Hi, I want us to build a whole product instead of only parts for other people's. Cafés, small hotels and offices in Japan have hard floors and nobody free to clean them. I'd like to sell them a lidar robot that vacuums and mops with a roller, and a dock that empties its dust, refills its clean water and takes back the dirty water. Plan on 30,000 sets a year, made on our own lines. Our toolroom can carry tooling; bought drives and bench time are what hurt. Aim for a factory cost of 150 dollars a set.

The robot has to pass between chair legs 400 mm apart and under furniture with 130 mm clear, and get over 8 mm door sills. I want 0.25 m/s, 4,000 Pa at the fan and two hours on a charge. It should hold 250 mL of dust and 180 mL of clean water; count on 0.5 kg of dust and water on board. Keep it under 5 kg. Staff must be able to pull hair off the brush without tools.

The dock stands against a wall: no more than 350 mm wide, 470 mm high when shut, and 400 mm out from the wall, including any room it needs behind it. Under 7 kg, please. It should store 2 L of dust, 1.2 L of clean and 0.5 L of dirty water, all reached from above because there will be furniture on both sides. It runs on 100 V, 830 W at most, from the two-pole C17 cord we already ship, and it has to pass Japanese mains safety rules with water in the same box.

# The design

**What the floor and the wall leave me**

The dock decides the layout. A platform that carries the whole robot needs its 340 mm plus a tower of about 214 mm: 554 mm, against the 400 allowed. So only the robot's tail goes in. The wheels stay on the floor: a tyre reaches 36 mm behind the axle and the dock's base starts at 63 mm. Docking nose first would put the dust and water ports in the moving bumper, so the robot backs in.

The dock stores dust, clean and dirty water side by side under one lid. Tanks above the bag would also fit the height, but staff would lift out water to change a bag. The bag sits in the middle over its blower, a tank at each end. The tower is a 300 x 214 mm stadium, and the dock is 416 mm high and 288 mm deep.

The robot is 340 mm across and 114 mm high at the turret. The battery lies ahead of the wheels, the mop behind, and bin, fan and tanks between the belly and the top plate. A bin wholly above the brush would be 32 mm deep, and the filter stands 64 mm tall. So the bin is shallow over the brush and deep behind it.

**Wheels that can drop 25 mm**

With 0.5 kg aboard the robot weighs 4.7 kg, or 46 N. Rolling takes about 2.5 N, the mop 2.5 N (5 N pressed on the floor, friction 0.5) and the brush's skids 1 N: 6 N in all. Each wheel has 0.3 N m on a 36 mm radius, so the pair gives 17 N. Three spur stages of 44/12, 44/12 and 52/12 make 58:1, and 80 rpm on a 72 mm tyre is 0.30 m/s.

A motor on the axle would drop with the wheel, and its 27.7 mm can would come out through the belly. I put it in the sleeve on which the arm pivots, where it only turns, and run the gears along the 61.6 mm arm. A spring pulls with 0.46 N/mm x 35 mm = 16 N on a 24.4 mm lever, which gives 6.7 N at the tyre. Even with that load alone, two tyres at a friction of 0.6 hold 8 N. If one wheel takes all 46 N, 12.5 mm from the middle of its bush, the axle's 4.2 mm square just past the bush still carries about 440 N mm: with a corner upward, 440 / 8.7 = 51 MPa. That reverses at every turn, but even doubled for the sharp shoulder it stays under the 150 MPa or so that C10C endures.

Arm cases and lids are PA6-GF30, because they hold bushes and gear pins at exact centres. Acetal compound gears run against PA6 pinions and wheel gears; only in the middle mesh does acetal meet acetal. The main brush uses the same pinion, compound gear and size of motor, at 11:1. That is the cost aim at work: one mould makes five compound gears per robot.

**Brush, mop and air**

The brush unit swings on pivots 49 mm ahead of its axis and rests on skids, which let the tips bend 1 mm. Its motor gives 0.07 N m, or 3.7 N at the tips; the unit weighs about 3 N, so even all of it on the tips at a friction of 0.8 takes 2.4 N. The guard unclips, and the roller tilts out.

The mop floats too. A motorised lift would keep it off carpet, but the brief has hard floors and a cost to hold, so I leave it out. Turning on the floor takes 5 N x 0.5 x 20 mm = 0.05 N m, plus the scraper's drag, against 0.2 from a bought worm gear motor. That leaves 0.15 N m for the scraper; its drag on a wet roller has to be measured, and its bite cut if it takes more. A steel scraper bites 1 mm into the pile and sheds water into a trough that snaps off. Docked, the roller rests in a shallow tray.

The fan's 50 mm impeller at 34,000 rpm has a tip speed of 89 m/s. Density times speed squared is 9,500 Pa, and a little over half of that is the 5,000 Pa that the bought unit is rated for.

**Meeting the dock in the dark**

Two coded beacons mark the dock's axis, and a wedge catches the tail up to 11 mm off to either side. By the time the water nozzles reach their ports the wedge has brought the tail within about 1.6 mm; the ports' mouths are conical, and the nozzles float 1.5 mm in rubber grommets. Two magnets pull with 10 N and the wheel gears hold 8 N, against 10 N from the dust seal, the charging leaves and the port valves.

Pumps and hoses lie ahead of a bulkhead, the supply and control board behind it. The lower housing and rear cover round them are flame-retardant ABS, and so is the tower, whose floor lies above them: a fault in the supply could set plain ABS alight with nobody near. It costs a little more, and the safety test still has to judge it. The C18 inlet takes our cord. Tower and base have drains.

**Making 30,000 a year**

Most pieces are injection moulded, with walls of mostly 2 to 2.4 mm in the robot and 3 to 3.5 mm in the dock, and 0.6 degrees of draft. Shells are ABS; bumper, top plate and turret are PC-ABS for knocks; the bin is clear PC so that its filling shows; the dock's tanks are PP. One lid fits both dock tanks. Roller tubes and the riser are cut from extruded tube, axles are cold headed, contacts and scraper stamped, foam seals die cut. Motors, pumps, lidar, fan, blower, battery and valves are bought.

Each of the robot's looms has its own socket on the main board. The upper shell's leads and hoses are plugged through three hatches in its deck. In the dock, leads hang in folds and hoses in loops, so they can be connected while each housing is held a hand's width off.

Gearboxes come first, then the brush and mop units, which go into the chassis with the arms. Fan and main board follow, then the upper shell, bumper and battery. The dock is built from the tower: blower and frame from above, housings and base from below. In service the top plate lifts off its magnets, and bin and dirty tank lift out.

**Check against the brief**

- Gap of 400 mm: met; the side brushes sweep 354 mm. Height of 130: met at 114.
- Sills of 8 mm: missed from a standstill, and to be tested. Caster cheeks and skids are ramped. With 20 N on a wheel the climb takes 20 x 22.6 mm = 0.45 N m of its 0.8 peak. But it also needs a friction of 22.6 / 28 = 0.81, and the 0.6 counted on above ends at about 5 mm, so the TPU tyre needs a grippier compound or blocks that hook the edge. The arms lead, so even then I expect about 10 mm to be the end.
- Speed: met, 0.30 m/s. Suction: met by the fan's rating, 5,000 Pa.
- Two hours on a charge: missed at full suction. The pack holds 14.4 V x 5.2 Ah = 75 Wh, and everything running draws about 74 W, so it lasts an hour. Two hours allow 37 W, which is mopping with the fan almost idle. I have no second bay for another pack. At the 4,000 Pa asked for, the fan takes 40 W x 0.8^1.5 = 29 W and the whole robot 63 W, so the one bay must grow to hold eight 21700 cells of 5 Ah: 144 Wh, or 2.3 hours. They add about 0.2 kg and some cost and take over eight hours to charge at 1.2 A, and the room between caster and brush, between the brush's arms and under the main board has to be worked out. The model doesn't have this larger bay yet, which holds up its release.
- Robot's dust and clean water: met, 275 mL, and about 200 mL where the sensor ends the filling. The dirty tank reads full just under 100 mL, so the robot may go back to drain before its clean water is used up.
- Mass: to be weighed. As drawn the robot has 4.2 kg, 4.7 kg with its 0.5 kg aboard, and the dock 6.4 kg, about 0.1 kg of it because the tower's flame-retardant ABS is denser than plain. The larger pack takes the laden robot to about 4.9 kg, only 0.1 kg under the limit. Brush freed without tools: met.
- Dock's size: met, 300 mm wide and 416 high. Behind it the open lid needs 42 mm, and a straight plug with the bend of its cord perhaps 60, so it stands about 350 mm out from the wall. Open, it reaches about 600 mm up.
- Dock's stores: met, 2.4 L of dust, 1.5 L clean, and 0.56 L dirty at the level sensor. All are reached from above.
- 830 W: to be tested. The blower takes 800 W and charging about 25, so the pumps must wait while it runs, and charging too if the blower draws over 5 W more than its rating. Mains safety: to be tested.
- 150 dollars: not costed; the bought drives have to be quoted and the bench time added up before release. The shared drive parts, the common tank lid and the missing mop lift serve it.

Other trade-offs are mine. Carpets must be fenced off in the map. The dock has no wash basin: the robot rinses its roller against its own scraper, and the tray is wiped by hand. The base's rails don't guide the robot. There is no stop button; a key, a dropped wheel or a cliff halts the drives. Most ribs and bosses keep sharp roots, which need watching in drop tests; the loaded ones must first get the 0.5 mm radius that only a few have.

design.py (build123d, millimetres) builds the pieces and their assembly, and ends with product, the parts list, where each made piece names the folder of its shop programs. Its other words: bodies: what moves as one, the first standing still; joins: how the copies of a body hold; joints: a tree, each at 0 in the pose drawn; stops: copies that meet at the end of a range; couples: gears, screws, belts and cables; followers: pushed along until they touch; springs: their two ends; cables: drawn only; order: each copy with the way it comes from, and how far; show: about six seconds of the product at work; bends: pressed aside as the other moves; limbs: a latch, tab or flap that bends as part of its piece; yearly: how many are made in a year; spec: the ratings, loads, sizes and flows of such a product; drives: what moves each axis; tools: tool points with their payload. Part 1 of 5:

FILE: design.py
"""Lidar vacuum and roller mop robot, parked tail first in its emptying dock. The robot's centre is the origin; it faces -y."""

import math

from build123d import *


# Mouldings and screws
WALL, THIN, DOCK_WALL = 2.4, 2, 3.5
DRAFT, LEAD_IN, LAND, PRESS = 0.6, 0.3, 3, 0.08
SHUT_OFF, GATE_ROOM = 3, 0.6  # the lean of faces on which a mould's halves shut; the relief that faces a gate's stub
CORNER, DOCK_CORNER, THIN_CORNER, RIB_ROOT = 1, 1.5, 0.8, 0.5  # inside radii
SMALL = dict(d=2.2, head=4.2, head_h=1.8, boss=4.8, pilot=1.7, clear=2.5)  # ST2.2 thread former
LARGE = dict(d=2.9, head=5.5, head_h=2.4, boss=6.4, pilot=2.3, clear=3.2)  # ST2.9 thread former

# Robot, outside
BODY_R, EDGE_Z, SEAM_Z, RIM_Z, PLATE_Z, TOP_Z = 170, 25, 30, 92.5, 96, 114
PLATE_R, PLATE_ROUND, RIM_R = 162.5, 5, 166
BUMPER_END, REAR_END, NOTCH = 2, 7, 3
END_BEVEL = 25  # inside the gaps between bumper and rear wall
WINDOW_W, WINDOW_Z, WINDOW_ROUND = 59, (54, 80), 5
TURRET_Y, TURRET_R, TURRET_BAND_Z, RING_R, CAP_D, CAP_T, TURRET_POST = -80, 33, 107, 37, 52, 0.6, (4, 3)
KEY_R, KEY_REAR_X, KEY_FRONT_X, KEY_ROUND, KEY_SLIT = (133, 149), 20, 28, (1.5, 5), 0.9
VENT_D, VENT_PITCH, VENT_Y, VENT_Z, VENT_COLUMNS, VENT_ROWS = 2.6, 5, 17, 39, 8, 9

# Chassis and upper shell
BELLY_Z, BELLY_R, WAIST_R, LEDGE_R, FRONT_WALL_Z = 12, 146, 156, 163, 40
DECK_Z, DECK_R, POST_Z = 88, 154.5, 68
FLOOR_Z, CEILING_Z = BELLY_Z + WALL, DECK_Z - WALL
POST_SPOTS = [(62, -128), (139, -52), (126, 96)]  # each also mirrored
TAIL_POST, POST_FIT, POST_PLAY, POST_HOLE = (64, 145), 0.3, 1, 3.6  # the shell's bosses in their seats; ISO 273 coarse for its screws
MAGNET_SPOTS, MAGNET_D, MAGNET_H, MAGNET_Z = [(114, -74), (136, 46)], 8, 3, 90.4
BUMPER_TRAVEL, BUMPER_GUIDES, BUMPER_FLANGE_R = 3.5, [(149, -16), (88, -120)], 153
BUMPER_SPRING = dict(x=60, y=-139, z=90, outer=4, wire=0.4, coils=14, free=20, fitted=17)
BUMPER_SWITCH, SWITCH_Z, BUMPER_LAP = (78, -126), 41, (1.05, 1.2)
SWITCH_PITCH, SWITCH_T, SWITCH_PEG = 6.5, 5.8, 1.85  # 13 x 6 microswitch
LEVER_HINGE, LEVER_L, LEVER_REST, LEVER_PRESSED, LEVER_SWING = (-5.4, 5.3), 10.8, 21, 3, 19.5  # it trips near 8 degrees
KEY_EARS, KEY_STEMS, KEY_BASE_Z, KEY_GAP, KEY_TRAVEL = (44, -133), (12, -140), 90.2, 0.3, 0.3
TURRET_EAR_R, TURRET_EAR_ANGLES, LIDAR_EAR_Z = 42, (90, 210, 330), 76
CLIFF_SPOTS, CLIFF_EAR, CLIFF_EAR_Z = [(40, -129, 0), (121, -52, 180)], 9, 20  # x, y, turn
BIN_GATE, COVER_GATE = (-8, 45), (0, 302)  # where the bin and the dock's rear cover are filled
GATE_POST = (-70, -10)  # the upper shell is filled through this rest of the top plate
SPEAKER, SPEAKER_D = (-73, 44), 28
HATCH, HATCHES = (30, 44), [(57, -83, 0), (-57, -83, 0), (50, 123, 90)]  # the shell's leads and hoses are plugged through them: x, y, turn
LOOM_CLIPS, LOOM_SLOT = [(138, 56), (138, 8), (-138, 56), (-138, 8), (108, 112)], (3, 8)  # width and depth

# Lidar, battery and boards
LIDAR_Z, LIDAR_D, LIDAR_MOTOR = (72, 85.4, 88, 110.5), (66, 54), (-40, -66)  # base and head
BATTERY, BATTERY_Y, BAY_TOP = (133, 37, 37), -73, 52  # 4S2P 18650
BATTERY_SCREWS, LEAD_SLOT = [(72, -58), (72, -88)], (36, -71, 15, 11)  # the slot passes a three-pole JST VH plug
SKID_X, SKID = 40, [(-93, BELLY_Z), (-62, 6), (-57, 6), (-53, BELLY_Z)]  # they carry a sill past the brush guard's nose
PCB, BOARD_Z, BOARD_SCREWS = 1.6, 59, [(-60, -61), (60, -61), (-60, -111), (60, -111)]
BOARD_OUTLINE = [(-74, -55), (-74, -118), (-52, -118), (-52, -138), (52, -138), (52, -118), (74, -118), (74, -55)]
KEY_BOARD, KEY_BOARD_Z = (98, 18), 76.8
SENSOR_BOARD, SENSOR_SCREW_X, SENSOR_Y, WINDOW_BACK = (52, 20), 22, -159, -162.5
SOCKETS = {  # on the main board: x, y, turn
    "battery": (47, -84, 0), "fan": (47, -60, 0), "speaker": (-30, -123, 0), "front sensors": (30, -123, 0), "mop": (60, -70, 90), "clean pump": (60, -79, 90), "dirty pump": (60, -88, 90),
    "left receiver": (60, -98, 90), "dirty level": (51, -98.5, 90), "brush": (-60, -69, 90), "charge": (-60, -77, 90), "right receiver": (-60, -87, 90), "clean level": (-60, -98, 90),
    "bin": (52, -91.6, 0), "lidar": (-52, -84, 90), "keys": (-52, -97, 90)}
SOCKETS |= {f"{name} {use}": (side * x, y, turn) for side, name in ((1, "left"), (-1, "right")) for use, (x, y, turn) in {
    "wheel": (69, -65, 90), "side brush": (69, -79, 90), "drop": (69, -87, 90), "side cliff": (69, -96, 90), "bump": (69, -105, 90), "front cliff": (44, -123, 0)}.items()}
KEY_SOCKET, SENSOR_SOCKET = (0, -134, 0), (0, -5, 0)  # on the backs of their boards

# Gears
PINION, COMPOUND, WHEEL_GEAR, BRUSH_GEAR, SIDE_GEAR = 12, 44, 52, 36, 48  # teeth
MODULE, SIDE_MODULE, SHIFT, BACKLASH, PRESSURE_ANGLE = 0.7, 0.5, 0.3, 0.16, 20
FACE, SIDE_FACE, GEAR_PIN, PIN_SEAT = 4, 3, 2, 1.98
MOTOR_D, MOTOR_L, MOTOR_SHAFT, MOTOR_BOSS, MOTOR_SCREW = 27.7, 37.8, 2.3, 10, 8  # 385 can
FLAT_MOTOR_D, FLAT_MOTOR_L, FLAT_MOTOR_SHAFT, FLAT_MOTOR_BOSS = 32, 19.5, 2, 6.4  # 500 can
STAGE, SIDE_STAGE = MODULE * (PINION + COMPOUND) / 2, SIDE_MODULE * (PINION + COMPOUND) / 2

# Wheel arms
WHEEL_D, WHEEL_W, RIM_D, TREAD_BLOCKS, TREAD_DEPTH = 72, 16, 63, 24, 2
ARM_X, ARM_DEPTH, PIVOT_Z, ARM_DROP, ARM_STOP_Z = 123.5, 16.5, 56, 28, 58.6
ARM_L = 2 * STAGE + MODULE * (PINION + WHEEL_GEAR) / 2
ARM_SLOPE = math.degrees(math.asin((PIVOT_Z - WHEEL_D / 2) / ARM_L))
PIVOT_Y = ARM_L * math.cos(math.radians(ARM_SLOPE))
ARM_RADII, ARM_SCREWS = (13.5, 19, 19, 22), [(1.5 * STAGE, 17.4), (1.5 * STAGE, -17.4), (ARM_L + 22.3, 0)]
ARM_PINS, PIN_L, GEAR_Z = (0.8, 1.7), 16, 2.6
WHEEL_MID, SLEEVE_D, JOURNAL_D, TRUNNION_D, ARM_SHOULDERS = -9.5, 34, 32, 10, (-20.1, 22.9)
HORN_R, HORN_W, HORN_T, HORN_LEAN = 24.5, 7, 3, 6
TRIP_R, TRIP_LEAN, TRIP_PIN, DROP_SWITCH = 23.5, 20, (3.5, 8), (113.5, 47.3)  # the switch trips at 23 of the wheel's 25 mm of drop
AXLE_D, AXLE_END_D, AXLE_SQUARE, AXLE_STEPS = 5.96, 3.96, 4.2, (-15.8, -14, 6.1, 14.3, 18.6, 19.25, 20.6)
WELL, WELL_WALL, HOOD_Z = [(103.5, -39), (127, -39), (146.3, -25), (146.3, 68), (143, 75.5), (103.5, 75.5)], 2.7, 75.7
HOOD_SCREWS = [((97.8, 22), (102, 22)), ((137, -39), (134.6, -35.6)), ((136, 81.4), (136, 77))]  # boss, and where its web meets the well
# A wheel spring is drawn between staple and horn; its hooks reach through them, 5.7 further in all, and its free length is taken inside the hooks
WHEEL_SPRING = dict(outer=7, wire=0.8, coils=37, free=42.5, fitted=72)  # 7 N at the tyre, less than it carries with empty tanks, and 6 N when dropped

# Caster and side brushes
CASTER_Y, CASTER_WELL, CASTER_TOP, CASTER_TRAIL, CASTER_D, CASTER_W = -122, 47, 31, 8, 22, 16
CASTER_RAMP = [(-21, BELLY_Z + 1), (-2, 4), (8, 4), (14, 7)]  # its cheeks lead a sill under the roller's axle
STEM_D, STEM_STEPS, CLIP_GROOVE, CLIP_T = 3.96, (23, 24.4, 41.2, 41.85, 43.4), 3.2, 0.6
SIDE_HUB, SIDE_TURN, SIDE_COVER_Z, SIDE_DEPTH = (97, -98), 61, 24, 13.6
SIDE_L = 2 * SIDE_STAGE + SIDE_MODULE * (PINION + SIDE_GEAR) / 2
SIDE_RADII, SIDE_EARS, SIDE_PIN_Z, SIDE_PIN_L = (13, 14, 14, 15), [(21, 16.8), (21, -16.8), (SIDE_L + 19, 0)], 0.8, 14
TUFT_Z, TUFT_SOCKET, SIDE_SHAFT, SIDE_SQUARE, SQUARE_Z = 8, (8, 16), 6.9, 4.8, (9, 14)
TUFT_BEND, TUFT_REACH = 52, 80  # the floor bends the tufts flat from there on; they sweep 7 past the body's side and 8 past its front

# Main brush
BRUSH_Y, BRUSH_D, BRUSH_HALF, ROLLER_HALF, BRUSH_TUBE, BLADES, BLADE_TWIST = -15, 38, 76, 72, (16, 13), 3, 30
BRUSH_Z = BRUSH_D / 2
BRUSH_PIVOT, BRUSH_FLOAT, GEAR_LINE = (49, 5), (-3, 7), 62  # pivot ahead of and above the axis
# The brush is drawn as its tips first touch. Its weight sinks it on to the guard's skids, which bends them 1 mm, and it follows a dip 1.5 further.
GUARD_SKID = [(-23, -14.5), (7, -17.7), (15, -17.7), (26, -14.5)]
BRUSH_STAGE = MODULE * (PINION + BRUSH_GEAR) / 2
BRUSH_ARCH, BRUSH_SILL, BRUSH_LUG, BRUSH_FLANGE = 20.2, -12.5, (25.6, -9.2), 28.6
BRUSH_OPENING, THROAT, THROAT_TOP = (-99, 86, -48, 18), (-22, 22, 4, 18), 26
GUARD_HOOK_X, GUARD_HOOK_W, GUARD_HALF, GUARD_CATCH = 42, 6, 26, 6.5
GUARD_LIP = [(16, -14.5), (22, -14.5), (25, -18.5), (23.8, -18.5), (21.5, -15.5), (16, -15.5)]
BOOT_BULGE, BOOT_WALL, BOOT_PRELOAD, BOOT_SPIGOT = 4.6, 1, 0.5, 4  # thin and of 40 Shore A, so that the brush floats
BRUSH_CASE, BRUSH_RADII, BRUSH_SCREWS = 15.4, (15.4, 18.2, 16.1), [(28, 17.6), (28, -17.6), (-8, -13.5)]
BRUSH_BEARING, MOTOR_SEAT, IDLER_Z, BRUSH_SQUARE = 0.8, 3, 5.6, 5  # depths in the gear case, and the width of the drive's square
FLOAT_ARM_R, FLOAT_TAIL, FLOAT_PIN, CAP_SCREWS = 5, 14, 5, (-6, 6)
BEARING_623, BEARING_6800 = (3, 5.2, 10, 4), (10, 12.9, 19, 5)  # bore, inner ring, outside, width
BEARING_BLOCK_D, BLOCK_FLANGE_D, IDLER_PIN_L, ROLLER_TILT = 14, 17, 14, 11  # the rollers tilt so far on their drives to come out

# Air way
BIN_OUTLINE = [(33, -26), (33, 71), (-54, 71), (-54, 20), (-34, 20), (-34, -26)]  # 275 mL
BIN_STEP_Y, BIN_STEP_Z, BIN_TOP, BIN_LID_Z, STAND_PIPE_Z = 20, 58, 90, 91, 83
BIN_HOOKS, BIN_HOOK_W, BIN_CATCH_Z, BIN_GASKET = [(0, -26, -1), (-36, 71, 1)], 10, 85, 1.5  # x, y, way out
BIN_MAGNET, BIN_MAGNET_Z = (20, -32), 88.6  # in an ear of the lid, over a Hall switch under the deck: with the bin out the fan stays off
FAN_AT, FAN_D, FAN_L, FAN_INLET, FAN_RIBS = (36.8, 45, 53), 56, 39, 36, (42, 58)
FILTER, FILTER_X, FILTER_Z, FILTER_SEAL, PLEAT = (13.4, 42, 64), 14.4, 22, (3, 2.48), 2  # 250 cm2; its 4 mm foam rim is drawn squeezed
FLAP, FLAP_GLUED, FLAP_PAD, DUCT_FLANGE = (25, 19), 3.7, (38, 1.3), (35, 31)
PORT_Z, PORT, DUCT, DUCT_Y = 71, (22, 14), (27, 21), (75, 168.5)

# Mop and water
MOP_Y, MOP_Z, MOP_D, MOP_ENDS, MOP_TUBE = 99, 25, 40, (-95, 79), (32, 29)  # drawn lifted on the dock's drip tray
MOP_PIVOT, MOP_FLOAT = 53, (-9, 2)  # the roller follows the floor from 3 below to 7 above
MOP_ROOF, MOP_SIDES, MOP_SKIRT, MOP_LUGS = 21, (-23.5, 32), 5, [(-19, 19), (19, 19)]
MOP_ROLLER, TROUGH, TROUGH_Z, STRAINER_Z = (-91, 73), (-94.6, 78.6, 19.8, 32), (-10.6, -4), -6.4
MOP_OPENING, MOP_OPENING_R = (-101.6, 106, 73, 139), 164.5
DRIP_Y, DRIP_X, DRIP_HOLES, DRIP_BARB, SUMP = -18.2, (-82, 66), 6, 19.5, (49, 26)
TROUGH_HOOKS, TROUGH_CATCH, SCRAPER_SCREWS = (-56, 40), (33.8, 11.5), [(-76, 24.4), (-16, 24.4), (36, 24.4)]
SCRAPER, SCRAPER_Z, SCRAPER_T = (-90, 72, 18.2, 28.6), 6, 0.8
MOP_MOTOR_SCREWS, DOG, DOG_CROWN = [(-9, -8), (9, -8), (-9, 13), (9, 13)], 11, (3, 5)
FINGER_T, FINGER_ROOT, FINGER_CATCH = 2.7, 10, 0.75
MOP_FORK, MOP_SPRING = 11, dict(y=144, top=53, outer=8.5, wire=0.5, coils=12, free=34, fitted=14.6)  # with its weight the roller presses 5 N on the floor, 6.5 N on the tray
PUMP, PUMPS, PUMP_Z = dict(d=18, length=44, ears=[(12.5, -12), (-12.5, 12)]), [(35, 1), (63, 1)], 27
BARB_D, BARB_L, BARB_RIDGE, BARB_X, HOSE_BORE, HOSE_D, CLIP_BAND = 4.4, 8, 0.2, 4.5, 2.2, 5, 0.5  # for 3 x 5 hose
TANK_WELD, TANK_TOP, TANK_R, CLEAN_FLOOR, DIRTY_FLOOR, DIRTY_RIM = 83.6, 93.2, 158.4, 51.6, 50, 90.5
CLEAN_TANK = [(-18, 74), (-18, 146), (-34, 162), (-118, 162), (-118, 79.5), (-80, 79.5), (-74.5, 74)]  # 240 mL with its wing
CLEAN_WING, WING_FLOOR = [(-96, 79.5), (-96, 17), (-56.5, 17), (-56.5, 74)], 71.2  # over the wheel motor
DIRTY_TANK, DIRTY_VALVE, DIRTY_VALVE_D, SEAT_EARS, SEAT_DEPTH = (35.5, 99.5, -52, 14), (88.5, -22), 10, [(2.5, -11), (2.5, -19)], 13  # 140 mL, lifted out
DIRTY_LUGS, FINGER_NOTCH = [(44, 58, -55.5, -51), (76, 90, 13, 17.5), (98.5, 108, -38, -4)], (98, 122, -32, -10)  # they rest on the deck, and a finger hooks under the last
CLEAN_EARS, CLEAN_BARBS = [(-76, 12.5), (-122.5, 84), (-21.5, 156)], [(96, 56.2), (138, 56.2)]  # outlet, inlet
CLEAN_PLUG, PLUG_D, PLUG_TAB, DIRTY_VENT = (-55, 112), 16, 13, (67, -20)
BAFFLE_Y, BAFFLE_Z, BAFFLE_T = -53.5, 56, 1.6  # between the dirty tank and the main board
TANK_SENSOR, DIRTY_SENSOR_X, DIRTY_SENSOR_Z = (20, 10, 3), 86, 78.5
CLEAN_SENSOR_Y, CLEAN_SENSOR_Z = 38, 86  # it ends the filling just under the skirt of the plug, through which the tank breathes

# Docking. Each part of the tail has a flange, which lies on a flat seat at its y.
WATER_PORTS, WATER_PORT_D, PORT_Y, FLANGE = [(28, 58), (28, 76)], 9, 167.2, (1.5, 1)  # clean, dirty: x and z
CONTACT_X, CONTACT_Z, CONTACT, CONTACT_Y = 23, 41, (10, 12, 0.5), 168.2
RECEIVERS, RECEIVER_D, RECEIVER_Y = [(-40, 41), (40, 41)], 8, 165.2
DOCKED_Y, WEDGE, WEDGE_TIP, WEDGE_Z, WEDGE_SLOT = 169.5, (26, 10), (4, 4), (5, 19), (26.6, 12)  # the wedge catches the tail 11 to either side
WEDGE_COLLAR, WEDGE_SPIGOT, PANEL, PANEL_Y = (30, 15), (27, 12), (-52, 52, 31, 92), 175
# Two magnets pull with 10 N, and the wheel gears hold 8 N, against 10 N from leaves, seal and valves
STRIKES, STRIKE, STRIKE_GAP = [(-x, z) for x, z in WATER_PORTS], (12, 1), 0.3
GROMMET, NOZZLE_DEPTH = dict(bore=6, hole=10, d=14, lip=2, panel=3), 5  # a nozzle's tip floats 1.5 each way
BEACONS, BEACON = [(42, 41), (-42, 41)], (14, 10, 9)  # their two coded beams overlap on the dock's axis
# A leaf is drawn as the docked robot holds it: free, its face stands LEAF_TRAVEL further out, and it presses with 1.9 N
LEAF, LEAF_TRAVEL, LEAF_FOOT, LEAF_PATH = (10, 0.3), 3, 184, (180.5, 190, 46, 168.5, 38)  # heel, knee, top, face, tip

# Dock, outside
DOCK_Y, DOCK_W, TOWER_D, DOCK_DEPTH, DOCK_H = 244, 300, 214, 288, 416
TOWER_Z, TOWER_DRAFT, LID_INSET, LID_ROUND = (128, 408), 0.55, 11, 6
CHIN_Y, COVER_Y, COVER_GAP = 190, 272, 0.4
RECESS_R, RECESS_Z, NOSE_X, HORN_X, HORN_Z = 174, 101, 64, 44, 116
BASE_Z, RAIL_Z, RAIL_W, BASE_CORNER, TONGUE_X, TONGUE_Z = (1, 14), (14, 20), 3.2, (148, 116), 132, 4.7
RAIL_ROUND, BASE_BEAD, BEAD = 1.2, [(146, 144), (122, 94)], (1.6, 0.6)  # a bead crosses each front corner: width and height
BASE_FRONT = DOCK_Y + TOWER_D / 2 - DOCK_DEPTH

# Dock, inside
TOWER_FLOOR = TOWER_Z[0] + DOCK_WALL
HOUSING_FLOOR, MOUNT_Z = BASE_Z[1] + DOCK_WALL, 24
DRIP_TRAY, PILE_BITE, KERB_Z, KERB_W = (-104, 104, 70, 150), 1, 6.8, 6  # a shallow hollow in the base, in which the damp roller parks
DRIP_TRAY_Z = MOP_Z - MOP_D / 2 + PILE_BITE
SOLE_T, SOLE_SCREWS, SOLE_BOSS_Z = 3, [(112, 170), (112, 280), (16, 214), (16, 320)], 6.5  # each also mirrored
FEET, FOOT_D, FOOT_H = [(128, 130), (124, 215), (80, 322)], 12, 3  # each also mirrored
HOUSING_SCREWS, HOUSING_POSTS = [(-50, 204), (76, 204), (-128, 260), (128, 260)], [(-116, 222), (116, 222)]
COVER_SCREWS, COVER_POSTS = [(-118, 286), (118, 286), (-20, 337), (20, 337)], [(-104, 300), (104, 300)]
BAY_D, LEAD_NOTCH = 89, (74, 22, 9)  # the bulkhead's bay round the blower; x, width and depth of the notch in its top
FRAME_POSTS = [(-38, 180), (38, 180), (-45, 228), (45, 228)]
TRAY_Z, RIM_T, BAG_WELL, BAG_FLOOR, BAG_RIBS, BAG_SEAL = 398, 1.7, (108, 182), 208, 7, 4  # 2.4 L
HOLDER_Z, HOLDER_Y, HOLDER_W, BAG_PORT, BAG_PORT_Z, BAG_CARD = (342, 386), 217.5, 44, (20, 26), 367, (38, 2)
MOTOR_FILTER, GRILLE_D, GRILLE_SLOT, GRILLE_PITCH = (64, 4), 54, 2.6, 4.8  # no test pin passes the slots
HALL, COVER_MAGNET, TANK_MAGNET, LID_REST = (9, 3), (56, 333), (84, 284), (56, 150.4)
HINGE_Y, HINGE_Z, HINGE_X, HINGE_PIN, KNUCKLE_R, KNUCKLE_W = DOCK_Y + 100.8, 404.2, 26, (2.5, 30), 3.2, 16
HINGE_FIT, LID_OPEN = 0.02, 101  # the pin's ridges hold it; open, the lid lies on the tower's rim
RISER_Y, RISER, RISER_Z, SEAL, SEAL_T, SEAL_SUNK = 198, (33, 28), (88, 352), (40, 38), 8, 0.5  # the seal is of soft foam, and drawn flat, as it is cut
BLOWER_Y, BLOWER_D, BLOWER_Z, CASE_Z, CASE_SCREWS = 279, (70, 104), (94, 152, 200), (84, 138, 188), (48, (20, 160, 270))
DOCK_TANK_X, DOCK_TANK_INSET, DOCK_TANK_TOP, VALVE_X, VALVE_D = 64, 18.5, 406, 98, 16
DOCK_TANK_FLOORS, DOCK_TANK_WALL, PEDESTAL_D, WELL_PLAY = {-1: 180, 1: 300}, 3, 40, 0.5  # 1.5 L clean and 0.6 L dirty, beside the bag under the one lid
TANK_HOOK_W, TANK_CATCH_Z, TANK_GRIP, BREATHER = 20, 401, [(82, 240), (110, 240)], (89, 288)
DOCK_BOARD, DOCK_BOARD_AT, DOCK_BOARD_HOLES = (100, 56), (40, 302), (92, 48)  # behind the bulkhead
DOCK_SOCKETS = {  # x, y, turn
    "mains": (-37, 14, 180), "supply input": (-37, 0, 180), "blower": (-37, -14, 180), "supply output": (-1, 23, 0), "level": (12, 23, 0), "tank": (23, 23, 0), "cover": (34, 23, 0),
    "clean pump": (45, 14, 90), "dirty pump": (45, 5, 90), "charge": (45, -13, 90), "left beacon": (35, -23, 0), "right beacon": (23, -23, 0)}
LEAD_FOLD = [(284, 98), (284, 58), (292, 50), (300, 58), (300, 98), (308, 106), (316, 98), (316, 52)]  # y, z
SUPPLY, SUPPLY_AT, SUPPLY_HOLES = (76.2, 50.8), (-52, 302), (69.9, 44.5)  # 3 x 2 inch open frame
DOCK_PUMP, DOCK_PUMPS = dict(d=29, length=64, ears=[(19, 0), (-19, 0)]), [(-72, 236), (74, 250)]  # one fills the robot's clean tank, one drains its dirty tank
INLET_Z, INLET_CUT, INLET_PANEL = 76, (27.5, 20), 2  # IEC 60320 C18
DRAINS, LEVEL_SENSOR, LEVEL_Z, LEVEL_HOLE = [(124, 244)], (30, 20, 4), 382, (66, 296)
DOCK_VENTS = [(side * x, z) for side in (1, -1) for x in (28, 35, 42) for z in (44, 76, 108)]


# Sketches

def lean(height, angle=DRAFT):
    return abs(height) * math.tan(math.radians(angle))


def polar(r, angle, centre=(0, 0)):
    return centre[0] + r * math.cos(math.radians(angle)), centre[1] + r * math.sin(math.radians(angle))


def both(spots):
    """Each spot, and its mirror image on the other side of the middle."""
    return [(side * spot[0], *spot[1:]) for side in (1, -1) for spot in spots]


def corners(size, centre=(0, 0)):
    return [(centre[0] + u * size[0] / 2, centre[1] + v * size[1] / 2) for u in (-1, 1) for v in (-1, 1)]


def discs(d, spots=((0, 0),), bore=0):
    with BuildSketch() as sketch:
        with Locations(*spots):
            Circle(d / 2)
            if bore:
                Circle(bore / 2, mode=Mode.SUBTRACT)
    return sketch.sketch


def oblongs(w, h, spots=((0, 0),), r=0):
    with BuildSketch() as sketch:
        with Locations(*spots):
            RectangleRounded(w, h, r) if r else Rectangle(w, h)
    return sketch.sketch


def oblong(x0, x1, y0, y1, r=0):
    return oblongs(abs(x1 - x0), abs(y1 - y0), [((x0 + x1) / 2, (y0 + y1) / 2)], r)


def outline(points, r=0):
    """A polygon; a point's third number is the radius of that corner."""
    with BuildSketch() as sketch:
        with BuildLine():
            Polyline(*[point[:2] for point in points], close=True)
        make_face()
        for point in points:
            if radius := point[2] if len(point) > 2 else r:
                fillet(sketch.vertices().sort_by_distance((*point[:2], 0))[0], radius)
    return sketch.sketch


def belt(*circles):
    """The outline of a belt round circles (x, y, r) that follow one another."""
    with BuildSketch() as sketch:
        for (x0, y0, r0), (x1, y1, r1) in zip(circles, circles[1:]):
            way = math.degrees(math.atan2(y1 - y0, x1 - x0))
            spread = math.degrees(math.acos((r0 - r1) / math.hypot(x1 - x0, y1 - y0)))
            with BuildLine():
                back = ThreePointArc(*[polar(r0, way + a, (x0, y0)) for a in (spread, 180, -spread)])
                front = ThreePointArc(*[polar(r1, way + a, (x1, y1)) for a in (-spread, 0, spread)])
                Line(back @ 1, front @ 0)
                Line(front @ 1, back @ 0)
            make_face()
    return sketch.sketch


def grown(shape, by):
    with BuildSketch() as sketch:
        add(shape)
        offset(amount=by, kind=Kind.INTERSECTION)
    return sketch.sketch


def rounded(shape, r):
    with BuildSketch() as sketch:
        add(shape)
        fillet(sketch.vertices(), r)
    return sketch.sketch


def paired(shape):
    with BuildSketch() as sketch:
        add(shape)
        mirror(about=Plane.YZ)
    return sketch.sketch


def teeth(count, module, shift):
    """A spur gear with a tooth on +x if it is a pinion, else a gap."""
    pitch, angle = module * count / 2, math.radians(PRESSURE_ANGLE)
    base, root, tip = pitch * math.cos(angle), pitch + module * (shift - 1.25), pitch + module * (shift + 1)
    involute = lambda r: math.tan(math.acos(min(base / r, 1))) - math.acos(min(base / r, 1))
    half = lambda r: math.degrees((math.pi / 2 + 2 * shift * math.tan(angle) - BACKLASH / 2) / count + involute(pitch) - involute(r))
    foot = base if base - root > module / 4 else root
    flank = [foot, (foot + 2 * tip) / 3 - (tip - foot) / 4, tip]
    with BuildSketch() as sketch:
        with BuildLine():
            edges = []
            for k in range(count):
                middle = 360 * (k + (count != PINION) / 2) / count
                edges.append(Edge.make_three_point_arc(*[polar(r, middle - half(r)) for r in flank]))
                edges.append(Edge.make_line(polar(tip, middle - half(tip)), polar(tip, middle + half(tip))))
                edges.append(Edge.make_three_point_arc(*[polar(r, middle + half(r)) for r in flank[::-1]]))
                gap = [polar(foot, middle + half(foot)), polar(foot, middle + 360 / count - half(foot))]
                if root < foot:
                    gap[1:1] = [polar(root, middle + half(foot)), polar(root, middle + 360 / count - half(foot))]
                edges += [Edge.make_line(a, b) for a, b in zip(gap, gap[1:])]
            add(edges)
        make_face()
    return sketch.sketch


# Features, for use inside BuildPart. Sketches lie on XY unless another plane is named.

SIDE_VIEW = Plane.YZ  # sketch in (y, z), heights along x
REAR_VIEW = Plane((0, 0, 0), (-1, 0, 0), (0, 1, 0))  # sketch in (-x, z), heights along y


def from_rear(spots):
    return [(-x, z) for x, z in spots]


def boss(shape, z0, z1, taper=DRAFT, on=Plane.XY, mode=Mode.ADD):
    """Extrudes a sketch from z0, where it has its size, to z1; draft narrows it on the way."""
    way = on.z_dir * math.copysign(1, z1 - z0)
    start = on.offset(z0)
    solids = extrude(start * shape, abs(z1 - z0), way, mode=Mode.PRIVATE).solids()
    if taper:
        sides = lambda solid: [face for face in solid.faces() if abs(face.normal_at().dot(way)) < 0.5]
        solids = [solid.draft(sides(solid), Plane(start.origin, z_dir=way), taper) for solid in solids]
    if mode != Mode.PRIVATE:
        add(solids, mode=mode)
    return solids


def pocket(shape, z0, z1, taper=DRAFT, on=Plane.XY):
    boss(shape, z0, z1, taper, on, Mode.SUBTRACT)


def turned(profile, spots=((0, 0),), on=Plane.XY, mode=Mode.ADD, arc=(0, 360)):
    """Revolves a profile of (radius, height) about each spot."""
    body = revolve(Rot(Z=arc[0]) * (Plane.XZ * outline(profile)), Axis.Z, arc[1] - arc[0], mode=Mode.PRIVATE)
    solids = [on.location * Pos(*spot) * body.solid() for spot in spots]
    if mode != Mode.PRIVATE:
        add(solids, mode=mode)
    return solids


def bores(d, spots, z0, z1, on=Plane.XY, lead=LEAD_IN, drafted=False):
    """Holes from z0, where they have a lead-in, to z1; drafted ones narrow beyond a straight land."""
    way, r = math.copysign(1, z1 - z0), d / 2
    mouth = [(r + lead, z0), (r, z0 + way * lead)] if lead else [(r, z0)]
    foot = [(r, z0 + way * LAND), (r - lean(abs(z1 - z0) - LAND), z1)] if drafted else [(r, z1)]
    turned([(0, z0), *mouth, *foot, (0, z1)], spots, on, Mode.SUBTRACT)


def pegs(d, spots, z0, z1, on=Plane.XY, lead=LEAD_IN):
    """Pins from z0 to z1, where they have a lead-in."""
    turned([(0, z0), (d / 2, z0), (d / 2, z1 - math.copysign(lead, z1 - z0)), (d / 2 - lead, z1), (0, z1)], spots, on)


def screw_bosses(screw, spots, z0, z1, depth=0, on=Plane.XY):
    """Bosses from z0 to z1, with pilot holes down to z0 or of that depth."""
    boss(discs(screw["boss"], spots), z1, z0, -DRAFT, on)
    depth = depth or abs(z1 - z0)
    bores(screw["pilot"], spots, z1, z1 - math.copysign(depth, z1 - z0), on, drafted=depth > 10)


def screw_holes(spots, back, face, on):
    """Holes for small screws, spot-faced so that two diameters of thread stand out at the back."""
    bores(SMALL["clear"], spots, back, face, on, lead=0)
    pocket(discs(SMALL["head"] + 0.4, spots), face, back + math.copysign(THIN, face - back), DRAFT, on)


def edges_at(builder, z, inside=None):
    """The edges that lie level at this height, or those of them inside a sketch."""
    level = builder.edges().filter_by(lambda edge: all(abs((edge @ t).Z - z) < 0.001 for t in (0, 0.5, 1)))
    return level.filter_by(lambda edge: inside.face().is_inside(edge @ 0.5 - (0, 0, z))) if inside else level


def round_ended(shape, z0, z1, r, taper=DRAFT, mode=Mode.ADD, on=Plane.XY):
    """A boss or a pocket whose end at z1 is rounded."""
    with BuildPart() as body:
        boss(shape, z0, z1, taper)
        if r:
            fillet(edges_at(body, z1), r)
    add(on * body.part, mode=mode)


def rooted(shape, z0, z1, r=CORNER):
    """A rib that stands on a floor at z0 with a rounded root."""
    with BuildPart() as rib:
        boss(grown(shape, 2 * r), z0, z0 - 1, 0)
        boss(shape, z0, z1)
        fillet(edges_at(rib, z0, grown(shape, r)), r)
    add(rib.part)


def gate_dimple(d, spot, z, way):
    """Room for the stub of the gate of the piece that lies against this face."""
    pocket(discs(d, [spot]), z, z + way * GATE_ROOM, 45)


def hook_windows(strips, near, far, width, mouth, tip):
    """Where a mould reaches through to the ledges of hooks that stand at far; the three other flanks lean enough to shut on."""
    with BuildPart() as windows:
        boss(strips(near, far, width), tip, mouth, -SHUT_OFF)
        pocket(strips(far, far + WALL, 2 * width), mouth, tip, -DRAFT)
    return windows.part


def stepped(levels, rim, r, inset=0, mode=Mode.ADD):
    """The outside of a cup with floors at several levels (outline, height), or with an inset its room; r rounds each floor's edge."""
    for shape, floor in levels:
        round_ended(grown(shape, -inset) if inset else shape, rim, floor + inset, r, mode=mode)


def barbs(spots, z0, z1, wall, on):
    """Ridged spigots for 3 mm hose from z0 to z1, bored on through a wall."""
    r, way = BARB_D / 2, math.copysign(1, z1 - z0)
    turned([(0, z0), (r, z0), (r, z1 - way * 3.2), (r + BARB_RIDGE, z1 - way * 2.8), (r - 0.1, z1), (0, z1)], spots, on)
    pocket(discs(HOSE_BORE, spots), z1, z0 - way * wall, DRAFT, on)


# The robot's shells

def side_r(z):
    """The side wall's outer radius at height z."""
    return BODY_R - lean(z - SEAM_Z)


def side_y(x, z):
    return math.sqrt(side_r(z) ** 2 - x ** 2)


def side_wall(z0, z1, inset=0):
    """Profile of the drum inside the side wall's skin."""
    return [(0, z0), (side_r(z0) - inset, z0), (side_r(z1) - inset, z1), (0, z1)]


def behind(y):
    return oblong(-2 * BODY_R, 2 * BODY_R, y, 3 * BODY_R)


def ahead(y):
    return oblong(-2 * BODY_R, 2 * BODY_R, -2 * BODY_R, y)


def well():
    return outline(WELL, 1.5)


def brush_opening():
    return oblong(*BRUSH_OPENING, 2)


def mop_opening():
    x0, x1, y0, y1 = MOP_OPENING
    step, y2 = WELL[0][0] - WELL_WALL - 2, WELL[-1][1] + WELL_WALL + 3
    return outline([(-step, y0), (step, y0), (step, y2), (x1, y2), (x1, y1), (x0, y1), (x0, y2), (-step, y2)]) & discs(2 * MOP_OPENING_R)


def hub_holes():
    return discs(14, both([SIDE_HUB]))


def battery_cover_outline():
    return oblongs(2 * BATTERY_SCREWS[0][0] + 8, BATTERY[1] + 6, [(0, BATTERY_Y)], 3)


def lead_slot():
    return oblongs(*LEAD_SLOT[2:], [LEAD_SLOT[:2]], 2)


def bin_foot():
    (x1, _), (_, y1), (x0, _) = BIN_OUTLINE[:3]
    return oblong(x0, x1, BIN_STEP_Y, y1, 4)


def bin_ears(by=0):
    """Where the bin lid's hooks stand out from the bin."""
    return Sketch() + [oblong(x - BIN_HOOK_W / 2 - 2 - by, x + BIN_HOOK_W / 2 + 2 + by, y - way, y + way * (2.4 + by)) for x, y, way in BIN_HOOKS]


def clean_tank_outline(wing=True):
    return rounded(outline(CLEAN_TANK[:-2] + CLEAN_WING if wing else CLEAN_TANK) & discs(2 * TANK_R), 4)


def dirty_tank_outline():
    return oblong(*DIRTY_TANK, 4)


def key_outline():
    taper = (KEY_FRONT_X - KEY_REAR_X) / (KEY_R[1] - KEY_R[0])
    wedge = [(KEY_REAR_X - 8 * taper, 8 - KEY_R[0]), (KEY_FRONT_X + 3 * taper, -KEY_R[1] - 1)]
    with BuildSketch() as sketch:
        add(outline(wedge + both(wedge)[:1:-1]) & discs(2 * KEY_R[1], bore=2 * KEY_R[0]))
        points = sketch.vertices().filter_by(lambda vertex: abs(vertex.X) > 1).sort_by(Axis.Y)
        for pair, r in zip((points[:2], points[2:]), KEY_ROUND):
            fillet([sketch.vertices().sort_by_distance(vertex)[0] for vertex in pair], r)
    return sketch.sketch


def key_faces(inset=0):
    """The two keys, each side of their slit."""
    return (grown(key_outline(), -inset) if inset else key_outline()) - oblongs(KEY_SLIT + 2 * inset, 4 * BODY_R)


def window_outline():
    return oblong(-WINDOW_W / 2, WINDOW_W / 2, *WINDOW_Z, WINDOW_ROUND)


def side_gearbox_place(side):
    """The side brush motor's foot, with x along the train to the brush and z down."""
    x, y = polar(SIDE_L, SIDE_TURN, SIDE_HUB)
    return Plane((side * x, y, SIDE_COVER_Z + THIN + SIDE_DEPTH), (side * (SIDE_HUB[0] - x), SIDE_HUB[1] - y, 0), (0, 0, -1)).location


def cliff_places():
    return [Location((x, y, BELLY_Z), turn) for x, y, turn in both(CLIFF_SPOTS)]


def plan_spots(places, spots):
    return [tuple((place * Pos(*spot)).position)[:2] for place in places for spot in spots]


ALL_POSTS = both(POST_SPOTS) + [TAIL_POST]
SWITCH_SPOTS = [(BUMPER_SWITCH, SWITCH_Z, -1), (DROP_SWITCH, HOOD_Z, 1)]  # each with its seat, and the way along y that its lever faces
TURRET_EARS = [polar(TURRET_EAR_R, angle, (0, TURRET_Y)) for angle in TURRET_EAR_ANGLES]
VENTS = [(VENT_Y + VENT_PITCH * (k + row % 2 / 2), VENT_Z + VENT_PITCH * row) for row in range(VENT_ROWS) for k in range(VENT_COLUMNS)]
BRUSH_AXIS = (BRUSH_Y - BRUSH_PIVOT[0], BRUSH_Z + BRUSH_PIVOT[1])
MOP_AXIS = (MOP_Y - MOP_PIVOT, MOP_Z)
# Each float's saddles (x), its arms (x), its axis (y, z), its swing, and how far along the arms it is stopped
FLOATS = [((-BRUSH_HALF - 5.4, BRUSH_HALF + 5.4), (-BRUSH_HALF - WALL / 2, BRUSH_HALF + WALL / 2), BRUSH_AXIS, BRUSH_FLOAT, 13),
          ((MOP_ENDS[0] + 3, MOP_ENDS[1] + 5.4), (MOP_ENDS[0] - WALL / 2, MOP_ENDS[1] + WALL / 2), MOP_AXIS, MOP_FLOAT, 22)]
SEAT_SCREWS = [(DIRTY_VALVE[0] + x, DIRTY_VALVE[1] + y) for x, y in SEAT_EARS]
SADDLES = [(x, y, z + FLOAT_PIN / 2 + 0.1) for saddles, _, (y, z), *_ in FLOATS for x in saddles]


def belly():
    """Profile of the pan's skin, from its middle up to the waist."""
    knee = EDGE_Z - 2.5
    return [(0, BELLY_Z), (BELLY_R, BELLY_Z, 4), (WAIST_R - lean(SEAM_Z - knee, SHUT_OFF), knee)]


def post_seats():
    """The tail post locates the upper shell, a slot in the post across from it clocks it, and the others leave it room."""
    *others, far = sorted(both(POST_SPOTS), key=lambda spot: math.dist(spot, TAIL_POST))
    snug, wide, way = LARGE["boss"] + POST_FIT, LARGE["boss"] + POST_PLAY, math.degrees(math.atan2(far[1] - TAIL_POST[1], far[0] - TAIL_POST[0]))
    bores(snug, [TAIL_POST], POST_Z + 1.5, POST_Z)
    bores(wide, others, POST_Z + 1.5, POST_Z)
    pocket(belt(*[(*polar((wide - snug) / 2, way + turn, far), snug / 2) for turn in (0, 180)]), POST_Z, POST_Z + 1.5, -10)

def make_chassis():
    root = BELLY_Z + 1
    hood_screws = both([spot for spot, _ in HOOD_SCREWS])
    side_screws = plan_spots(map(side_gearbox_place, (1, -1)), SIDE_EARS)
    bay = oblongs(BATTERY[0] + 2, BATTERY[1] + 1, [(0, BATTERY_Y)], 2)
    caster, mop_post = [(0, CASTER_Y)], [(0, MOP_SPRING["y"])]
    with BuildPart() as chassis:
        # wheel wells, posts and pedestals stand on the sloping belly
        boss(paired(grown(well(), WELL_WALL)), root, PIVOT_Z)
        boss(paired(oblong(WELL[0][0] - 4.4, WELL[0][0], PIVOT_Y - 19.5, PIVOT_Y + 18)) - mop_opening() - behind(MOP_OPENING[2] - 0.5), root, PIVOT_Z - 8)
        for spot, web in HOOD_SCREWS:
            boss(paired(belt((*spot, 1.6), (*web, 1.6))), root, PIVOT_Z)
        boss(discs(LARGE["boss"], hood_screws), PIVOT_Z, root, -DRAFT)
        boss(discs(11, ALL_POSTS), POST_Z + 1.5, root, -DRAFT)
        boss(oblongs(9.6, 3.2, both([BUMPER_SWITCH]), 1), root, SWITCH_Z)
        boss(discs(SMALL["boss"], side_screws), SIDE_COVER_Z, root, -DRAFT)
        boss(discs(6, mop_post), MOP_SPRING["top"], root, -DRAFT)
        round_ended(discs(CASTER_WELL + 2 * WALL, caster), root, CASTER_TOP + WALL, CORNER + WALL)
        turned([(BELLY_R - 0.7, 0), (BELLY_R - 0.7, root), (WAIST_R - 1, EDGE_Z - 1), (WAIST_R - 1, EDGE_Z + 1), (BODY_R, EDGE_Z + 1), (BODY_R, 0)], mode=Mode.SUBTRACT)
        # pan, bumper ledge and rear band
        turned([*belly(), (WAIST_R, SEAM_Z), (WAIST_R - WALL, SEAM_Z), (WAIST_R - WALL - 0.1, EDGE_Z - 1, 2), (BELLY_R - 1.1, FLOOR_Z, 2), (0, FLOOR_Z)])
        turned([(WAIST_R - 1, EDGE_Z), (WAIST_R - 0.3, EDGE_Z), (WAIST_R - 0.2, EDGE_Z + 2.3, CORNER), (LEDGE_R, EDGE_Z + 2.3), (LEDGE_R + 0.05, SEAM_Z), (WAIST_R - 1, SEAM_Z)], arc=(180, 360))
        with BuildPart():
            turned([(WAIST_R - 2, SEAM_Z - 1), (WAIST_R + 2, SEAM_Z - 1), (WAIST_R + 2, SEAM_Z), (WAIST_R - 0.2, SEAM_Z, CORNER), (WAIST_R - 0.3, FRONT_WALL_Z),
                    (WAIST_R - WALL + 0.1, FRONT_WALL_Z), (WAIST_R - WALL, SEAM_Z)], arc=(180, 360))
            pocket(behind(-30), SEAM_Z - 1, FRONT_WALL_Z, -DRAFT)
        with BuildPart():
            turned([(WAIST_R - 1, EDGE_Z), (BODY_R - 0.1, EDGE_Z, 2), (BODY_R, SEAM_Z), (WAIST_R - 1, SEAM_Z)], arc=(0, 180))
            pocket(ahead(REAR_END), SEAM_Z, EDGE_Z, -DRAFT)
            round_ended(discs(2 * RIM_R, bore=2 * WAIST_R) & behind(REAR_END + WALL), SEAM_Z, EDGE_Z + WALL, CORNER, mode=Mode.SUBTRACT)
            boss(discs(2 * (BODY_R - WALL) - 0.3, bore=2 * RIM_R) & behind(REAR_END + WALL), SEAM_Z, SEAM_Z + 2.5)
        # battery bay with its cover's ledge
        round_ended(grown(bay, THIN + lean(BAY_TOP + WALL - root)), root, BAY_TOP + WALL, CORNER + THIN)
        boss(grown(battery_cover_outline(), THIN), root, FLOOR_Z + THIN)
        boss(discs(SMALL["boss"], both(BATTERY_SCREWS)), FLOOR_Z + 7, root, -DRAFT)
        pocket(battery_cover_outline() + oblongs(8, 2 * GATE_ROOM, [(0, BATTERY_Y + BATTERY[1] / 2 + 3)]), BELLY_Z + THIN, BELLY_Z, -3)  # with a nick for the cover's gate
        round_ended(grown(bay, lean(BAY_TOP - BELLY_Z)), BELLY_Z, BAY_TOP, CORNER, mode=Mode.SUBTRACT)
        boss(grown(lead_slot(), 1.6), BAY_TOP + WALL, BOARD_Z - 1.8)  # a collar keeps water from the pack
        pocket(lead_slot(), BOARD_Z - 1.8, BAY_TOP)
        bores(SMALL["pilot"], both(BATTERY_SCREWS), BELLY_Z + THIN, FLOOR_Z + 5.6)
        screw_bosses(SMALL, BOARD_SCREWS[:2], BAY_TOP + WALL, BOARD_Z, 5.6)
        screw_bosses(SMALL, BOARD_SCREWS[2:], root, BOARD_Z, 16)
        pocket(discs(3.2, BOARD_SCREWS[2:]), BELLY_Z, BOARD_Z - 18)
        # caster well
        boss(discs(9, caster), CASTER_TOP, STEM_STEPS[2] - 0.1)
        round_ended(discs(CASTER_WELL, caster), BELLY_Z, CASTER_TOP, CORNER, mode=Mode.SUBTRACT)
        bores(4.1, caster, CASTER_TOP, STEM_STEPS[2])
        # bin bay and fan cradle
        gate_dimple(6, BIN_GATE, FLOOR_Z, -1)
        for rib in (grown(bin_foot(), 1.4) - grown(bin_foot(), -0.5) - ahead(BIN_STEP_Y + 6) - behind(BIN_OUTLINE[1][1] - 6)).faces():
            rooted(rib, FLOOR_Z, FLOOR_Z + 7)
        for y in (BIN_STEP_Y - 0.3, BIN_OUTLINE[1][1] + 0.3):
            rooted(oblongs(40, 1.6, [(-8, y)]), FLOOR_Z, FLOOR_Z + 7)
        with BuildPart():
            for x in FAN_RIBS:
                rooted(oblongs(2.2, 48, [(x, FAN_AT[1])]), FLOOR_Z, FAN_AT[2] - 19)
            pocket(discs(FAN_D + 3.6, [FAN_AT[1:]]), FAN_AT[0], FAN_AT[0] + FAN_L, 0, SIDE_VIEW)
        rooted(oblongs(2, 16, [(FAN_AT[0] + FAN_L + 0.9, FAN_AT[1])]), FLOOR_Z, FAN_AT[2] - FAN_D / 2 + 5)
        # saddles and stops of the brush and the mop
        for x, y, top in SADDLES:
            with BuildPart():
                boss(oblong(x - 2, x + 2, y + CAP_SCREWS[0], y + CAP_SCREWS[1]), top, root + 1, -DRAFT)
                screw_bosses(SMALL, [(x, y + along) for along in CAP_SCREWS], root + 1, top, 9)
                pocket(belt((y, top - FLOAT_PIN / 2 - 0.1, FLOAT_PIN / 2 + 0.05), (y, top + 5, FLOAT_PIN / 2 + 0.2)), x - 4, x + 4, 0, SIDE_VIEW)
        for _, arms, (y, z), (down, up), reach in FLOATS:
            boss(oblongs(3.6, 3, [(x, y + reach - 1.5) for x in arms]), z - FLOAT_ARM_R / math.cos(math.radians(down)) - lean(reach, -down), root + 1, -DRAFT)
            boss(oblongs(3.6, 3, [(x, y - FLOAT_TAIL) for x in arms]), z - FLOAT_ARM_R - FLOAT_TAIL * math.sin(math.radians(up)), root + 1, -DRAFT)
        screw_bosses(SMALL, SEAT_SCREWS, FLOOR_Z, DIRTY_FLOOR - SEAT_DEPTH, 9)
        # sensors and speaker
        screw_bosses(SMALL, plan_spots(cliff_places(), [(0, CLIFF_EAR)]), FLOOR_Z, CLIFF_EAR_Z)
        pocket(oblongs(16.4, 5.4, plan_spots(cliff_places(), [(0, 0)]), 2), FLOOR_Z, BELLY_Z)
        pegs(SWITCH_PEG, [(x + u * SWITCH_PITCH / 2, y) for x, y in both([BUMPER_SWITCH]) for u in (-1, 1)], SWITCH_Z, SWITCH_Z + SWITCH_T)
        turned([(SPEAKER_D / 2 - 2, FLOOR_Z), (SPEAKER_D / 2 + 1.6, FLOOR_Z), (SPEAKER_D / 2 + 1.5, FLOOR_Z + 3), (SPEAKER_D / 2 + 0.2, FLOOR_Z + 3), (SPEAKER_D / 2 + 0.1, FLOOR_Z + 1), (SPEAKER_D / 2 - 2, FLOOR_Z + 1)], [SPEAKER])
        bores(3, [SPEAKER] + [polar(r, 360 * k / n, SPEAKER) for r, n in ((4.6, 6), (9.2, 12)) for k in range(n)], FLOOR_Z, BELLY_Z, lead=0)
        # openings
        pocket(paired(well()), BELLY_Z, PIVOT_Z, -DRAFT)
        pocket(brush_opening(), BELLY_Z, FLOOR_Z + 5, -DRAFT)
        pocket(mop_opening(), BELLY_Z, SEAM_Z, -DRAFT)
        pocket(hub_holes(), FLOOR_Z, BELLY_Z)
        for side in (1, -1):
            pocket(discs(JOURNAL_D + 0.3, [(PIVOT_Y, PIVOT_Z)]), side * (WELL[0][0] - 6), side * (WELL[0][0] + 2), 0, SIDE_VIEW)
            pocket(discs(TRUNNION_D + 0.2, [(PIVOT_Y, PIVOT_Z)]), side * (WELL[2][0] - 1), side * (WELL[2][0] + 4), 0, SIDE_VIEW)
        # screw holes
        pocket(discs(6.6, ALL_POSTS), POST_Z - WALL, BELLY_Z, -DRAFT)
        post_seats()
        bores(POST_HOLE, ALL_POSTS, POST_Z, POST_Z - WALL, lead=0)
        bores(LARGE["pilot"], hood_screws, PIVOT_Z, PIVOT_Z - 9)
        pocket(discs(3.4, hood_screws), PIVOT_Z - 11, BELLY_Z, -DRAFT)
        bores(SMALL["pilot"], side_screws, SIDE_COVER_Z, SIDE_COVER_Z - 6.1)
        bores(LARGE["pilot"], mop_post, MOP_SPRING["top"], MOP_SPRING["top"] - 12)
        pocket(discs(3, mop_post), MOP_SPRING["top"] - 14, BELLY_Z, -DRAFT)
    return chassis.part


def rim_notches(y, way):
    """Bevels the top corner where a half of the side wall ends."""
    pocket(outline([(y, RIM_Z - NOTCH - 1), (y + way * (NOTCH + 1), RIM_Z + 1), (y - way, RIM_Z + 1), (y - way, RIM_Z - NOTCH - 1)]), -BODY_R, BODY_R, 0, SIDE_VIEW)


def parting_edge(y, way, top):
    """Where the mould parts on the end of a half of the side wall: from the outer corner at its foot to the inner corner at the top."""
    ends = [(z, y + way * lean(z - SEAM_Z), side_r(z) - inset) for z, inset in ((SEAM_Z + 0.4, 0), (top, WALL))]
    return [Vector(math.sqrt(r ** 2 - v ** 2), v, z) for z, v, r in ends]


def end_bevels(y, way, top):
    """Bevels the inside of both ends up to that edge, so that the mould's halves shut on a face that leans."""
    foot, head = parting_edge(y, way, top)
    dx, dy = polar(2 * WALL, way * END_BEVEL)
    start, run = head + (foot - head) * 1.1, head - foot
    wedge = extrude(Pos(start) * outline([(dx, -dy), (-dx, dy), (-dx, -dy)]), 1.1 * run.length, run.normalized(), mode=Mode.PRIVATE)
    add([wedge, wedge.mirror(Plane.YZ)], mode=Mode.SUBTRACT)


def tail_holes():
    """What the rear slide cuts through the side wall: dust port, water ports, docking receivers, the docking pin's slot and the contacts' slots."""
    duct = oblongs(DUCT[0] + 2 * THIN - 2 * lean(DUCT_Y[1] - DUCT_Y[0] - 6) + 0.1, DUCT[1] + 2 * THIN - 2 * lean(DUCT_Y[1] - DUCT_Y[0] - 6) + 0.1, [(0, PORT_Z)], 3)
    slots = oblongs(6.4, 1.4, both([(CONTACT_X, CONTACT_Z + CONTACT[1] / 2 - 0.4)]))
    return duct + slots + discs(WATER_PORT_D, from_rear(WATER_PORTS)) + discs(RECEIVER_D, RECEIVERS) + oblongs(*WEDGE_SLOT, [(0, CONTACT_Z)], 2)


def tail_seats():
    """The flat seats on the tail, each with its y."""
    rim = 2 * FLANGE[0] + 0.6
    return [(oblongs(WEDGE_COLLAR[0] + 1, WEDGE_COLLAR[1] + 1, [(0, CONTACT_Z)], 3), DOCKED_Y), (oblongs(CONTACT[0] + 1, CONTACT[1] + 3, both([(CONTACT_X, CONTACT_Z)]), 1.5), CONTACT_Y),
            (discs(WATER_PORT_D + rim, WATER_PORTS + STRIKES), PORT_Y), (discs(RECEIVER_D + rim, RECEIVERS), RECEIVER_Y)]


def make_upper_shell():
    foot, guides, magnets = SEAM_Z, both(BUMPER_GUIDES), both(MAGNET_SPOTS)
    spring = BUMPER_SPRING
    with BuildPart() as shell:
        # rear wall with its rim, and the deck
        turned([(side_r(foot) - WALL, foot), (side_r(foot) - 0.4, foot), (side_r(foot + 0.4), foot + 0.4), (side_r(RIM_Z), RIM_Z, 1.6), (RIM_R, RIM_Z, 1), (RIM_R - 0.1, DECK_Z),
                (DECK_R - 1, DECK_Z), (DECK_R - 1, CEILING_Z), (side_r(CEILING_Z) - WALL, CEILING_Z)], arc=(0, 180))
        pocket(ahead(REAR_END), foot, RIM_Z, -DRAFT)
        end_bevels(REAR_END, 1, CEILING_Z)
        rim_notches(REAR_END + 0.5, 1)
        boss(discs(2 * DECK_R), CEILING_Z, DECK_Z)
        for seat, y in tail_seats():
            with BuildPart():
                boss(seat, y, y - 4, -3, REAR_VIEW)
                turned(side_wall(SEAM_Z, RIM_Z, WALL - 0.5), mode=Mode.SUBTRACT)
            pocket(seat, y, BODY_R + 1, -3, REAR_VIEW)
        # openings for bin, tanks, plugs, lidar and keys
        between = (oblong(BIN_OUTLINE[0][0] - 4, DIRTY_TANK[0] + 4, BIN_OUTLINE[0][1] + 4, DIRTY_TANK[3] - 4) + oblong(BIN_OUTLINE[2][0] + 4, DUCT[0] / 2 + 6, DUCT_Y[0] - 6, DUCT_Y[0] + 5)
                   + oblong(CLEAN_WING[2][0] - 4, BIN_OUTLINE[2][0] + 6, BIN_STEP_Y + 4, DUCT_Y[0] + 5))
        notches = oblong(*FINGER_NOTCH, 6) + oblongs(2 * TANK_SENSOR[2] + 1.6, TANK_SENSOR[0] + 1.6, [(CLEAN_WING[0][0], CLEAN_SENSOR_Y)], 1)
        pocket(grown(outline(BIN_OUTLINE, 4), 0.5) + bin_ears(0.6) + grown(dirty_tank_outline(), 0.4) + grown(clean_tank_outline(), 0.4) + between + notches, CEILING_Z, DECK_Z, -3)
        pocket(Sketch() + [Location((x, y), turn) * oblongs(*HATCH, r=6) for x, y, turn in HATCHES], CEILING_Z, DECK_Z, -1)
        pocket(discs(2 * TURRET_R - 6, [(0, TURRET_Y)]) + discs(6, both([KEY_STEMS])), CEILING_Z, DECK_Z, -3)
        # bosses
        screw_bosses(LARGE, ALL_POSTS, CEILING_Z, POST_Z)
        boss(discs(SMALL["boss"], TURRET_EARS), CEILING_Z, LIDAR_EAR_Z)
        bores(SMALL["pilot"], TURRET_EARS, DECK_Z, LIDAR_EAR_Z)
        boss(discs(SMALL["boss"] + 0.2, both([KEY_EARS])), CEILING_Z, KEY_BOARD_Z + PCB)
        boss(discs(SMALL["boss"], both([KEY_EARS])), DECK_Z, KEY_BASE_Z)
        bores(SMALL["pilot"], both([KEY_EARS]), KEY_BASE_Z, KEY_BOARD_Z + PCB)
        boss(discs(SMALL["boss"], CLEAN_EARS), DECK_Z, DECK_Z + 4.4)
        bores(SMALL["pilot"], CLEAN_EARS, CEILING_Z, DECK_Z + 3.2)
        boss(discs(SMALL["boss"], guides), CEILING_Z, DECK_Z - 8)
        bores(SMALL["pilot"], guides, DECK_Z, DECK_Z - 6.8)
        boss(discs(MAGNET_D + 3.4, magnets), DECK_Z, MAGNET_Z)
        bores(MAGNET_D + 0.1, magnets, MAGNET_Z, MAGNET_Z - MAGNET_H)
        boss(oblongs(2, 10, [(24, 140), (92, 112), GATE_POST]) + discs(4.4, [GATE_POST]), DECK_Z, PLATE_Z - WALL)  # rests for the top plate
        boss(oblongs(2, 4, both([(KEY_STEMS[0] - 7, KEY_STEMS[1] - 7)])), DECK_Z, KEY_BASE_Z - 1.2)  # key stops
        for (x, y), seat, way in SWITCH_SPOTS:  # ribs that keep the switches on their pegs
            boss(oblongs(4, 3, both([(x, y + 1.5 * way)])), CEILING_Z, seat + SWITCH_T + 0.15)
        boss(oblong(*DIRTY_TANK[:2], BAFFLE_Y - BAFFLE_T / 2, BAFFLE_Y + BAFFLE_T / 2), BAFFLE_Z, CEILING_Z, -DRAFT)
        boss(oblongs(1.6, 5, [(x + way * (LOOM_SLOT[0] / 2 + 0.8), y) for x, y in LOOM_CLIPS for way in (1, -1)]), CEILING_Z, CEILING_Z - LOOM_SLOT[1])
        # cradles of the bumper springs
        end = spring["y"] + spring["fitted"]
        boss(paired(oblong(spring["x"] - 3.8, spring["x"] + 3.8, end - 9, end + 1.6) - oblong(spring["x"] - 2.2, spring["x"] + 2.2, end - 10, end)), DECK_Z, DECK_Z + 4.8)
        # saddles over the fan and the duct
        with BuildPart():
            boss(oblongs(2, 40, [(x, FAN_AT[1]) for x in FAN_RIBS]), CEILING_Z, FAN_AT[2] + 23)
            pocket(discs(FAN_D + 3.6, [FAN_AT[1:]]), FAN_AT[0], FAN_AT[0] + FAN_L, 0, SIDE_VIEW)
        boss(oblongs(16, 2, [(0, DUCT_Y[0] + 10)]), CEILING_Z, PORT_Z + DUCT[1] / 2 + THIN - 0.05)
        # vents and ports
        for side in (1, -1):
            pocket(discs(VENT_D, VENTS), side * (BODY_R + 1), side * (DECK_R - 3), 0, SIDE_VIEW)
        pocket(tail_holes(), DECK_R + 3, BODY_R + 1, -DRAFT, REAR_VIEW)
    return shell.part


def make_hatch_plug():
    shape = oblongs(*HATCH, r=6)
    with BuildPart() as plug:  # the deck's top lies on z = 0
        boss(grown(shape, 2) + oblongs(10, 10, [(0, -HATCH[1] / 2 - 3)], 3), 0, 1.6)
        boss(grown(shape, 0.3), 0, -WALL, 4)
        pocket(grown(shape, -1.8), -WALL, 0)
    return plug.part


def make_top_plate():
    skirt, under, magnets = PLATE_Z - PLATE_ROUND - 0.4, PLATE_Z - WALL, both(MAGNET_SPOTS)
    with BuildPart() as plate:
        turned([(0, PLATE_Z), (PLATE_R - 0.1, PLATE_Z, PLATE_ROUND), (PLATE_R, skirt), (PLATE_R - 1.9, skirt), (PLATE_R - 2, under, 2.5), (0, under)])
        boss(discs(MAGNET_D + 3, magnets), under, MAGNET_Z)
        bores(MAGNET_D + 0.1, magnets, MAGNET_Z, MAGNET_Z + MAGNET_H)
        gate_dimple(7, GATE_POST, under, 1)
        pocket(discs(2 * RING_R + 0.6, [(0, TURRET_Y)]) + grown(key_outline(), 0.3), PLATE_Z, under, -1)
    return plate.part


def bumper_pusher():
    """Where the bumper's ribs meet the switch levers: x from the switch's middle, and y."""
    tip = polar(LEVER_L, LEVER_PRESSED, LEVER_HINGE)
    return tip[0] - 0.9, BUMPER_SWITCH[1] - tip[1] - BUMPER_TRAVEL


def bumper_inside():
    """Profile of the bumper's inner face, down to the rebate that takes the strip's tongue."""
    (width, height), flange, r = BUMPER_LAP, DECK_Z + 0.1, BODY_R - WALL
    return [(side_r(flange) - WALL, flange), (r, SEAM_Z + height + 0.1), (r + width + 0.05, SEAM_Z + height + 0.1), (r + width + 0.1, SEAM_Z)]
